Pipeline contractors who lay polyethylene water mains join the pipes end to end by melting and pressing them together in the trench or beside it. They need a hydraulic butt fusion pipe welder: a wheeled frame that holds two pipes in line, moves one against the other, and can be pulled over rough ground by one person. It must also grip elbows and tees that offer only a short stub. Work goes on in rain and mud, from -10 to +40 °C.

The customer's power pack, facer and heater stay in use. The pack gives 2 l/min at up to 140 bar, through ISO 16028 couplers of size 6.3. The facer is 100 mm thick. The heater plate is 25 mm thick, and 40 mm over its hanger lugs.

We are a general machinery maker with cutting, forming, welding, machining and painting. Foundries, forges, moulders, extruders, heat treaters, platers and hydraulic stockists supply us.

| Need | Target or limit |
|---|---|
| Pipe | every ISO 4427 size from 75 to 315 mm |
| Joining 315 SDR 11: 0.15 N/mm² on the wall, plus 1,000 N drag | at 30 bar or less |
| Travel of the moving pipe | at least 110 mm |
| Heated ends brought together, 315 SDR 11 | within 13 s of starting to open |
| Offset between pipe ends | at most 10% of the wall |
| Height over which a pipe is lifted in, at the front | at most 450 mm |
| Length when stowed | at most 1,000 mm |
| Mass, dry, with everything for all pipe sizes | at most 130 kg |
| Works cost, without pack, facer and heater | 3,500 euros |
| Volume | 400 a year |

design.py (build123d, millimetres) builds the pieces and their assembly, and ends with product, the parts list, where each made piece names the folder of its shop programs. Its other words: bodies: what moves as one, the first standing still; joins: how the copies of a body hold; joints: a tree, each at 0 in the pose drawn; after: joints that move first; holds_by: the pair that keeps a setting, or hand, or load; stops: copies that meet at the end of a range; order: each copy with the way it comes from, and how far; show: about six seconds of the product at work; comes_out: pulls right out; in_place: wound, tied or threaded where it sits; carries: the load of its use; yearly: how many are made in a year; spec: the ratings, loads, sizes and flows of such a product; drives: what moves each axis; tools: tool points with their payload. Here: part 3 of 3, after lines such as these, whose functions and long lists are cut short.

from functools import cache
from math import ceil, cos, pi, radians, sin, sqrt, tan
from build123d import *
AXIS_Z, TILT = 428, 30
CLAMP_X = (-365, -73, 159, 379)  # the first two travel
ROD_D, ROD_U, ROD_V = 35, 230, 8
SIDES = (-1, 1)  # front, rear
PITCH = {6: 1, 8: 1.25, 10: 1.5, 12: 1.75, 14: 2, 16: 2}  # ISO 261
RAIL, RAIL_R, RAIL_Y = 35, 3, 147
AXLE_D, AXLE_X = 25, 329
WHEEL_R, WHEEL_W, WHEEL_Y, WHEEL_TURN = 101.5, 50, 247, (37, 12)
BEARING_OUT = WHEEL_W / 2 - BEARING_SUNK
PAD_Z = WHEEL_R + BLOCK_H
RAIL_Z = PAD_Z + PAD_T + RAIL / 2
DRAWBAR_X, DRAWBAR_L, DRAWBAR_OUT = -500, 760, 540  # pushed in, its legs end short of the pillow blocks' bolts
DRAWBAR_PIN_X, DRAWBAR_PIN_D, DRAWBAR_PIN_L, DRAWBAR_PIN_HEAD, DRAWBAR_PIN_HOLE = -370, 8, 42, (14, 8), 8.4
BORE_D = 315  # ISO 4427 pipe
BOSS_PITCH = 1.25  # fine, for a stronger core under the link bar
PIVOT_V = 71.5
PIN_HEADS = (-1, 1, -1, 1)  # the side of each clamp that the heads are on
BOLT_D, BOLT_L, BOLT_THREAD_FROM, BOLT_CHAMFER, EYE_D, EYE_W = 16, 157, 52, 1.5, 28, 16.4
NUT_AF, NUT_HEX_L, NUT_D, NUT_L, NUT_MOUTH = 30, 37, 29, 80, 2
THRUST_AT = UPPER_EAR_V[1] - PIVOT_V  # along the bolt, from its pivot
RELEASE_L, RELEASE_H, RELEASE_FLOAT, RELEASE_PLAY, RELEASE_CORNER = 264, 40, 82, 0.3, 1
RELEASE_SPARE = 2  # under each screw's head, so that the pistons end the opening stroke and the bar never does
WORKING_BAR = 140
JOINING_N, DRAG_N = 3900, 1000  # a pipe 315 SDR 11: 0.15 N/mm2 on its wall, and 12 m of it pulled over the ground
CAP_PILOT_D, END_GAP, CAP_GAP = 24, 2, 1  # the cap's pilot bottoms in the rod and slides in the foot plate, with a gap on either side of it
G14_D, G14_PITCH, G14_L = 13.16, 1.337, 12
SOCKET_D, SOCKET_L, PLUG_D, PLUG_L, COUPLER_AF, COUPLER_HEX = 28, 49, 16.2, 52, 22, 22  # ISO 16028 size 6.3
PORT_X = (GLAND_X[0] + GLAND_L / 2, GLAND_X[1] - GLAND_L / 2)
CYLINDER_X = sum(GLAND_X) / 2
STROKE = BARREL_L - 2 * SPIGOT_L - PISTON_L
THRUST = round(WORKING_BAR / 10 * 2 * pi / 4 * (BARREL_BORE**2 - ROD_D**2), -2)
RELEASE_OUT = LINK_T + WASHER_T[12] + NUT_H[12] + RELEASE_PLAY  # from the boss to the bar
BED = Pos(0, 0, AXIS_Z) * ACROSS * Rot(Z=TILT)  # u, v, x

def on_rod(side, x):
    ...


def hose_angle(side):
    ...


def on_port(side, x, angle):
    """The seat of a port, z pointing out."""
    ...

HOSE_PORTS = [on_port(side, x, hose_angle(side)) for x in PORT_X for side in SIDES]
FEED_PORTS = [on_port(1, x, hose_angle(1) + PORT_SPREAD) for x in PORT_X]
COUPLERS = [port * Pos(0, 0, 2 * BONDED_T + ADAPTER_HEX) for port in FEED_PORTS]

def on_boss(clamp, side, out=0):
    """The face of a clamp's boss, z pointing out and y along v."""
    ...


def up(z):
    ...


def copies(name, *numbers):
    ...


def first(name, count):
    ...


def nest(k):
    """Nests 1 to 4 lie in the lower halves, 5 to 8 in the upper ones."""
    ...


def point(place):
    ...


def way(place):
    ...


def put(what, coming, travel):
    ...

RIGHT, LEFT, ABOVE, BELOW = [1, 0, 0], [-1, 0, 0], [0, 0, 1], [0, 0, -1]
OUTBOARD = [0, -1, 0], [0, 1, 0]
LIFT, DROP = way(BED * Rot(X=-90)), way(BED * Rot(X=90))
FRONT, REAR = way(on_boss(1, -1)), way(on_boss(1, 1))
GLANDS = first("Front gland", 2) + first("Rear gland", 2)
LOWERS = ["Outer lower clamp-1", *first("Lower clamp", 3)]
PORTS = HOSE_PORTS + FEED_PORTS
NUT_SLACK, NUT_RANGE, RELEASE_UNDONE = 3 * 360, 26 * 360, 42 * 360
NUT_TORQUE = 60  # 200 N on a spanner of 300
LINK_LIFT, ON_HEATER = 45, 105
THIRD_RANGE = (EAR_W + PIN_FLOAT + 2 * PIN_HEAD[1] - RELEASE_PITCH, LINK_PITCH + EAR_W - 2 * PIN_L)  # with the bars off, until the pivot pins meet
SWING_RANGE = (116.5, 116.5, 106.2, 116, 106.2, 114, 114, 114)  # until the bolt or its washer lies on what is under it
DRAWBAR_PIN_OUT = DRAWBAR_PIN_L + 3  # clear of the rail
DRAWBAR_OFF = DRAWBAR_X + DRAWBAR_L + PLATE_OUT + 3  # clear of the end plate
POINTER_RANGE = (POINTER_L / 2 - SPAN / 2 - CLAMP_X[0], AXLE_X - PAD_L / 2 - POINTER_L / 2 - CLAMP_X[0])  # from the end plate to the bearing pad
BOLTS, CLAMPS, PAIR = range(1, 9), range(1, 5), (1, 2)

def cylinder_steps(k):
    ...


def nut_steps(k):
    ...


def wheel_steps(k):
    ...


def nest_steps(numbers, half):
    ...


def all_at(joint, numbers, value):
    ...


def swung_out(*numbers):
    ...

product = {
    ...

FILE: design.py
    "bodies": {
        "frame": ["Foot end plate-1"],
        "carriage": [
            *LOWERS[:2], *nest(1), *nest(2), *first("Barrel", 2), *GLANDS, *first("Wiper", 4), *first("Gland bush", 4), *first("Rod seal", 4),
            *first("Barrel O-ring", 4), *first("Tie rod", 8), *first("Tie washer", 16), *first("Tie nut", 16), *first("Bonded washer", 8),
            *first("Adapter", 6), *first("Hose end", 4), *first("Cross hose", 2), "Coupler socket-1", "Coupler plug-1", "Socket cap-1", "Plug cap-1",
            *first("Pivot pin", 4), *first("Split pin", 4), *first("Boss bush", 2), "Spare washer-1", "Link lock washer-4", "Spare bolt-1",
            "Release spacer-1", "Release washer-1", "Release nut-1", "Release screw-1"],
        "third clamp": [
            LOWERS[2], *nest(3), *first("Slide bush", 2), *copies("Pivot pin", 5, 6), *copies("Split pin", 5, 6), *copies("Boss bush", 3, 4),
            "Link washer-2", "Link lock washer-2", "Link bolt-2", "Release washer-2", "Release nut-2"],
        "release screw": ["Release screw-2"],
        **{f"link bar {k}": [f"Link bar-{k}"] for k in PAIR},
        "release bar": ["Release bar-1"],
        **{f"upper {k}": [f"Upper clamp-{k}", *nest(k + 4)] for k in CLAMPS},
        **{f"bolt {k}": [f"Swing bolt-{k}", f"Snap ring-{k}"] for k in BOLTS},
        **{f"nut {k}": [f"Tall nut-{k}", f"Thrust washer-{k}", f"Skirt ring-{k}"] for k in BOLTS},
        "axle": ["Axle-1", *first("Pillow ring", 2), *first("Set screw", 4), *first("Bearing inner", 4), *first("Wheel spacer", 2), *first("Wheel washer", 2), *first("Wheel nut", 2)],
        **{f"wheel {k}": [f"Wheel hub-{k}", f"Tyre-{k}", *copies("Bearing outer", 2 * k - 1, 2 * k)] for k in PAIR},
        "drawbar": [*first("Drawbar leg", 2), "Drawbar grip-1"],
        "drawbar pin": ["Drawbar pin-1"],
        "pointer": ["Pointer-1", "Pointer screw-1", "Pointer nut-1"],
    },
    # Thread locker goes on the boss and nest bushes, the rod and cap screws, the tie nuts, the wheel nuts and the pointer's nut
    "joins": [
        # MIG fillet welds. The end plates may come out 1 nearer or further apart.
        *[[member, plate, "weld"] for member in ("Rail-1", "Rail-2", "Back tube-1") for plate in ("Foot end plate-1", "Wheel end plate-1")],
        *[[f"Bearing pad-{k}", f"Rail-{k}", "weld"] for k in PAIR],
        *[[f"Drawbar leg-{k}", "Drawbar grip-1", "weld"] for k in PAIR],
        *[[f"Bearing outer-{k}", f"Wheel hub-{(k + 1) // 2}", "press"] for k in range(1, 5)],
        *[[f"Gland bush-{k}", host, "press"] for k, host in enumerate(GLANDS, 1)],
        *[[f"Slide bush-{k}", LOWERS[2], "press"] for k in PAIR],
        *[[f"Clamp sleeve-{k}", LOWERS[3], "press"] for k in PAIR],
        ["Socket cap-1", "Coupler socket-1", "press"], ["Plug cap-1", "Coupler plug-1", "press"],
    ],
    "joints": [
        {"name": "carriage", "type": "slide", "on": "frame", "moves": "carriage", "at": point(on_rod(-1, CYLINDER_X)), "axis": RIGHT, "range": [0, STROKE]},
        # The release bar floats; a screw takes it along on reaching the end of its slot.
        {"name": "release bar", "type": "slide", "on": "frame", "moves": "release bar", "at": point(on_boss(3, -1, RELEASE_OUT)), "axis": RIGHT,
         "range": [-RELEASE_SPARE, RELEASE_FLOAT], "after": {"carriage": RELEASE_FLOAT - RELEASE_SPARE}},
        {"name": "release screw", "type": "screw", "on": "third clamp", "moves": "release screw", "at": point(on_boss(3, -1)), "axis": FRONT,
         "pitch": BOSS_PITCH, "range": [0, RELEASE_UNDONE], "comes_out": True},
        *[{"name": f"link bar {k}", "type": "slide", "on": "frame", "moves": f"link bar {k}", "at": point(on_boss(4, side)), "axis": LIFT, "range": [0, LINK_LIFT],
           "comes_out": True, "holds_by": [f"Link washer-{2 * k - 1}", f"Link bar-{k}"]} for k, side in zip(PAIR, SIDES)],
        {"name": "third clamp", "type": "slide", "on": "frame", "moves": "third clamp", "at": point(on_rod(-1, CLAMP_X[2])), "axis": RIGHT,
         "range": list(THIRD_RANGE), "after": {"release screw": RELEASE_UNDONE, **all_at("link bar", PAIR, LINK_LIFT)}, "holds_by": ["Link washer-2", "Link bar-2"]},
        *[{"name": f"swing {k}", "type": "hinge", "on": ("carriage", "carriage", "third clamp", "frame")[(k - 1) // 2], "moves": f"bolt {k}",
           "at": point(BED * Pos(SIDES[1 - k % 2] * ROD_U, PIVOT_V, CLAMP_X[(k - 1) // 2])), "axis": RIGHT if k % 2 else LEFT, "range": [0, SWING_RANGE[k - 1]],
           "after": {f"nut {k}": NUT_SLACK}, "holds_by": [f"Thrust washer-{k}", f"Upper clamp-{(k + 1) // 2}"]} for k in BOLTS],
        *[{"name": f"nut {k}", "type": "screw", "on": f"bolt {k}", "moves": f"nut {k}", "pitch": PITCH[BOLT_D], "range": [0, NUT_RANGE],
           "at": point(BED * Pos(SIDES[1 - k % 2] * ROD_U, PIVOT_V + THRUST_AT + NUT_L / 2, CLAMP_X[(k - 1) // 2])), "axis": LIFT} for k in BOLTS],
        *[{"name": f"lift {k}", "type": "slide", "on": ("carriage", "carriage", "third clamp", "frame")[k - 1], "moves": f"upper {k}",
           "at": point(BED * up(CLAMP_X[k - 1])), "axis": LIFT, "range": [0, 160], "comes_out": True, "holds_by": "hand",
           "after": {**all_at("nut", (2 * k - 1, 2 * k), NUT_SLACK), **swung_out(2 * k - 1, 2 * k)}} for k in CLAMPS],
        {"name": "axle", "type": "hinge", "on": "frame", "moves": "axle", "at": [AXLE_X, 0, WHEEL_R], "axis": [0, 1, 0]},
        *[{"name": f"wheel {k}", "type": "hinge", "on": "axle", "moves": f"wheel {k}", "at": [AXLE_X, side * WHEEL_Y, WHEEL_R], "axis": [0, 1, 0]}
          for k, side in zip(PAIR, SIDES)],
        {"name": "drawbar pin", "type": "slide", "on": "frame", "moves": "drawbar pin", "at": [DRAWBAR_PIN_X, RAIL_Y + RAIL / 2, RAIL_Z], "axis": OUTBOARD[1],
         "range": [0, DRAWBAR_PIN_OUT], "comes_out": True, "holds_by": ["Drawbar pin-1", "Rail-2"]},
        {"name": "drawbar", "type": "slide", "on": "frame", "moves": "drawbar", "at": [DRAWBAR_X, 0, RAIL_Z], "axis": LEFT, "range": [0, DRAWBAR_OFF],
         "comes_out": True, "after": {"drawbar pin": DRAWBAR_PIN_OUT}, "holds_by": "hand"},
        {"name": "pointer", "type": "slide", "on": "frame", "moves": "pointer", "at": [CLAMP_X[0], -RAIL_Y, RAIL_Z], "axis": RIGHT, "range": list(POINTER_RANGE),
         "holds_by": ["Pointer-1", "Rail-1"]},
    ],
    "stops": [
        {"joint": "carriage", "at": 0, "between": ["Front gland-2", "Piston-1"]},
        {"joint": "carriage", "at": STROKE, "between": ["Front gland-1", "Piston keeper-1"]},
        {"joint": "release bar", "at": -RELEASE_SPARE, "between": ["Release bar-1", "Release screw-2"]},
        {"joint": "release bar", "at": RELEASE_FLOAT, "between": ["Release bar-1", "Release screw-2"]},
        {"joint": "third clamp", "at": THIRD_RANGE[0], "between": ["Pivot pin-5", "Pivot pin-3"]},
        {"joint": "third clamp", "at": THIRD_RANGE[1], "between": ["Pivot pin-5", "Pivot pin-7"]},
        {"joint": "pointer", "at": POINTER_RANGE[0], "between": ["Pointer-1", "Foot end plate-1"]},
        {"joint": "pointer", "at": POINTER_RANGE[1], "between": ["Pointer-1", "Bearing pad-1"]},
        # Without a pipe, each upper half lies on the split faces of the lower one.
        *[{"joint": f"lift {k}", "at": 0, "between": [f"Upper clamp-{k}", LOWERS[k - 1]]} for k in CLAMPS],
    ],
    # The frame has no electrics. The power pack stands apart and gives 2 l/min at up to 140 bar:
    # the male coupler feeds the closing chambers, the female one the opening chambers, each pair joined by a cross hose.
    "drives": [{"joint": "carriage", "by": ["Piston-1", "Barrel-1"], "rated": THRUST, "peak": THRUST, "speed": 16, "brake": False}],
    "tools": [{"on": "Insert 75-2", "at": [CLAMP_X[1], 0, AXIS_Z], "payload_kg": 80}],  # half of a 6 m pipe, 315 SDR 11
    "carries": [{"on": first("Insert 75", 4), "newtons": 1600}],  # the near halves of two such pipes
    "order": [
        {"group": "chassis", "steps": [
            {"put": ["Rail-1", "Rail-2", "Back tube-1"]}, put(first("Bearing pad", 2), BELOW, 20), put("Foot end plate-1", LEFT, 20), put("Wheel end plate-1", RIGHT, 20)]},
        {"put": ["@chassis"]},
        put("Foot-1", LEFT, 80), put(first("Foot washer", 2), RIGHT, 10), put(copies("Lock washer", 7, 8), RIGHT, 10), put(first("Foot screw", 2), RIGHT, 40),
        put(first("Foot nut", 2), LEFT, 20),
        *[put([f"Pillow block-{k}", f"Pillow ring-{k}"], BELOW, 30) for k in PAIR],
        put(first("Block washer", 4), BELOW, 70), put(first("Block lock washer", 4), BELOW, 70), put(first("Block bolt", 4), BELOW, 90), put("Axle-1", OUTBOARD[0], 480),
        *[put(copies("Set screw", *numbers), [side * sin(radians(60)), 0, -cos(radians(60))], 15) for side, numbers in ((-1, (1, 4)), (1, (2, 3)))],
        *wheel_steps(1), *wheel_steps(2),
        put("Pointer-1", ABOVE, 60), put("Pointer screw-1", OUTBOARD[0], 60), put("Pointer nut-1", OUTBOARD[1], 20),
        {"group": "drawbar", "steps": [
            {"put": ["Drawbar grip-1"]}, put(first("Drawbar leg", 2), RIGHT, 30)]},
        put("@drawbar", LEFT, 720), put("Drawbar pin-1", OUTBOARD[1], 60),

        {"group": "bed", "steps": [
            {"put": [LOWERS[1]]}, cylinder_steps(1), put("@cylinder 1", LEFT, 520), cylinder_steps(2), put("@cylinder 2", LEFT, 520),
            *[put(f"{name}-{k}", way(port), 30) for k, port in enumerate(PORTS, 1) for name in ("Bonded washer", "Adapter")],
            put(LOWERS[0], LEFT, 80), put(first("Tie rod", 8), LEFT, 360),
            put(first("Tie washer", 8), LEFT, 30), put(first("Tie nut", 8), LEFT, 30),
            put(copies("Tie washer", *range(9, 17)), RIGHT, 30), put(copies("Tie nut", *range(9, 17)), RIGHT, 30),
            {"group": "clamp 3", "steps": [{"put": [LOWERS[2]]}, put(first("Slide bush", 2), LEFT, 60)]}, put("@clamp 3", RIGHT, 290),
            {"group": "clamp 4", "steps": [{"put": [LOWERS[3]]}, put(first("Clamp sleeve", 2), LEFT, 60)]}, put("@clamp 4", RIGHT, 60)]},
        {"put": ["@bed"], "path": [[-END_GAP / 2, 0, 0], [0, 0, 420]]},
        put(first("Rod flange", 2), RIGHT, 25), put(first("Rod cap", 2), LEFT, 30),
        put(first("Flange washer", 6), RIGHT, 10), put(first("Lock washer", 6), RIGHT, 10), put(first("Flange screw", 6), RIGHT, 30),
        put(first("Rod washer", 2), RIGHT, 20), put(first("Rod screw", 2), RIGHT, 60), put(first("Cap lock washer", 2), LEFT, 10), put(first("Cap screw", 2), LEFT, 55),
        put(copies("Hose end", 2, 4), way(HOSE_PORTS[1]), 12), {"put": first("Cross hose", 2), "in_place": "threaded"},
        put(copies("Hose end", 1, 3), way(HOSE_PORTS[0]), 12),
        put(copies("Bonded washer", 7, 8), way(FEED_PORTS[0]), 30), put(["Coupler socket-1", "Coupler plug-1"], way(FEED_PORTS[0]), 30),
        {"put": ["Socket cap-1", "Plug cap-1"], "in_place": "tied"},
        put(copies("Boss bush", 1, 3, 5), FRONT, 30), put(copies("Boss bush", 2, 4, 6), REAR, 30),
        put("Link bar-1", FRONT, 20), put("Link washer-1", FRONT, 10), put("Link lock washer-1", FRONT, 10), put("Link bolt-1", FRONT, 45),
        put("Link bar-2", REAR, 20), put([*copies("Link washer", 2, 3), "Spare washer-1"], REAR, 10),
        put(copies("Link lock washer", 2, 3, 4), REAR, 10), put([*copies("Link bolt", 2, 3), "Spare bolt-1"], REAR, 45),
        put("Release spacer-1", FRONT, 10), put(first("Release washer", 2), FRONT, 10), put(first("Release nut", 2), FRONT, 20),
        put("Release bar-1", FRONT, 20), put(first("Release screw", 2), FRONT, 60),
        *nest_steps(CLAMPS, BED * Rot(Z=180)),
        *[step for k in CLAMPS for step in (
            {"group": f"upper {k}", "steps": [{"put": [f"Upper clamp-{k}"]}, *nest_steps([k + 4], BED)]}, put(f"@upper {k}", LIFT, 120))],
        put(copies("Swing bolt", *BOLTS[::2]), FRONT, 70), put(copies("Swing bolt", *BOLTS[1::2]), REAR, 70),
        *[put(copies("Pivot pin", 2 * k - 1, 2 * k), [PIN_HEADS[k - 1], 0, 0], 60) for k in CLAMPS],
        put(first("Split pin", 8), LIFT, 25), *[step for k in BOLTS for step in nut_steps(k)], put(first("Snap ring", 8), LIFT, 15),
    ],
    "show": [
        {"move": all_at("nut", BOLTS, NUT_SLACK), "seconds": 0.5},
        {"move": swung_out(*BOLTS), "seconds": 0.5},
        {"move": all_at("lift", CLAMPS, 140), "seconds": 0.7},
        {"move": all_at("lift", CLAMPS, 0), "seconds": 0.7},
        {"move": all_at("swing", BOLTS, 0), "seconds": 0.5},
        {"move": all_at("nut", BOLTS, 0), "seconds": 0.5},
        {"move": {"carriage": ON_HEATER / 2}, "seconds": 0.5, "steady": True},
        {"move": {"carriage": ON_HEATER, "release bar": ON_HEATER / 2}, "seconds": 0.5, "steady": True},  # one pipe pushes the heater onto the other
        {"move": {"carriage": ON_HEATER / 2 - RELEASE_SPARE}, "seconds": 0.4, "steady": True},
        {"move": {"carriage": 0, "release bar": RELEASE_SPARE}, "seconds": 0.4, "steady": True},  # the release bar strips it
        {"move": {"carriage": RELEASE_FLOAT + RELEASE_SPARE}, "seconds": 0.8, "steady": True},
        {"move": {"carriage": STROKE, "release bar": STROKE - RELEASE_FLOAT}, "seconds": 0.6, "steady": True},  # the joint closes
    ],
    "spec": {
        "size": [948, 628, 750],
        "grams": 116000,  # added up piece by piece: without oil, with all inserts
        "work": [{"drive": "carriage", "by": "fluid", "out": "carriage", "travel": STROKE, "newtons": JOINING_N, "rated": THRUST}],
        "loads": [
            *[{"in": f"Barrel-{k}", "bar": WORKING_BAR} for k in PAIR],
            # The joining force closes through pipes and rods; only the drag of the moving pipe reaches the chassis.
            {"on": LOWERS[0], "newtons": DRAG_N, "way": LEFT, "at": point(BED * Pos(0, -BORE_D / 2, CLAMP_X[0]))},
            {"joint": "nut 7", "newton_metres": NUT_TORQUE}],
        # From each coupler through the rear gland and the cross hose into the front cylinder
        "flows": [{"of": "hydraulic oil", "bar": WORKING_BAR, "bore": 4, "in": point(coupling * up(COUPLER_HEX)), "out": point(on_port(-1, x, hose_angle(-1)) * up(-G14_L))}
                  for coupling, x in zip(COUPLERS, PORT_X)],
        "mates": [
            *[[f"Rear gland-{k}", "G1/4 port", point(port), way(port)] for k, port in zip(PAIR, FEED_PORTS)],
            *[[f"Front gland-{k}", "G1/4 port", point(port), way(port)] for k, port in zip(PAIR, HOSE_PORTS[::2])],
            *[[f"Bearing pad-{k}", "UCP 205 frame", [AXLE_X, side * RAIL_Y, PAD_Z], BELOW] for k, side in zip(PAIR, SIDES)],
            *[["Axle-1", "shaft seat 6202", [AXLE_X, side * (WHEEL_Y - BEARING_OUT), WHEEL_R], out] for side, out in zip(SIDES, OUTBOARD)],
        ],
    },
}
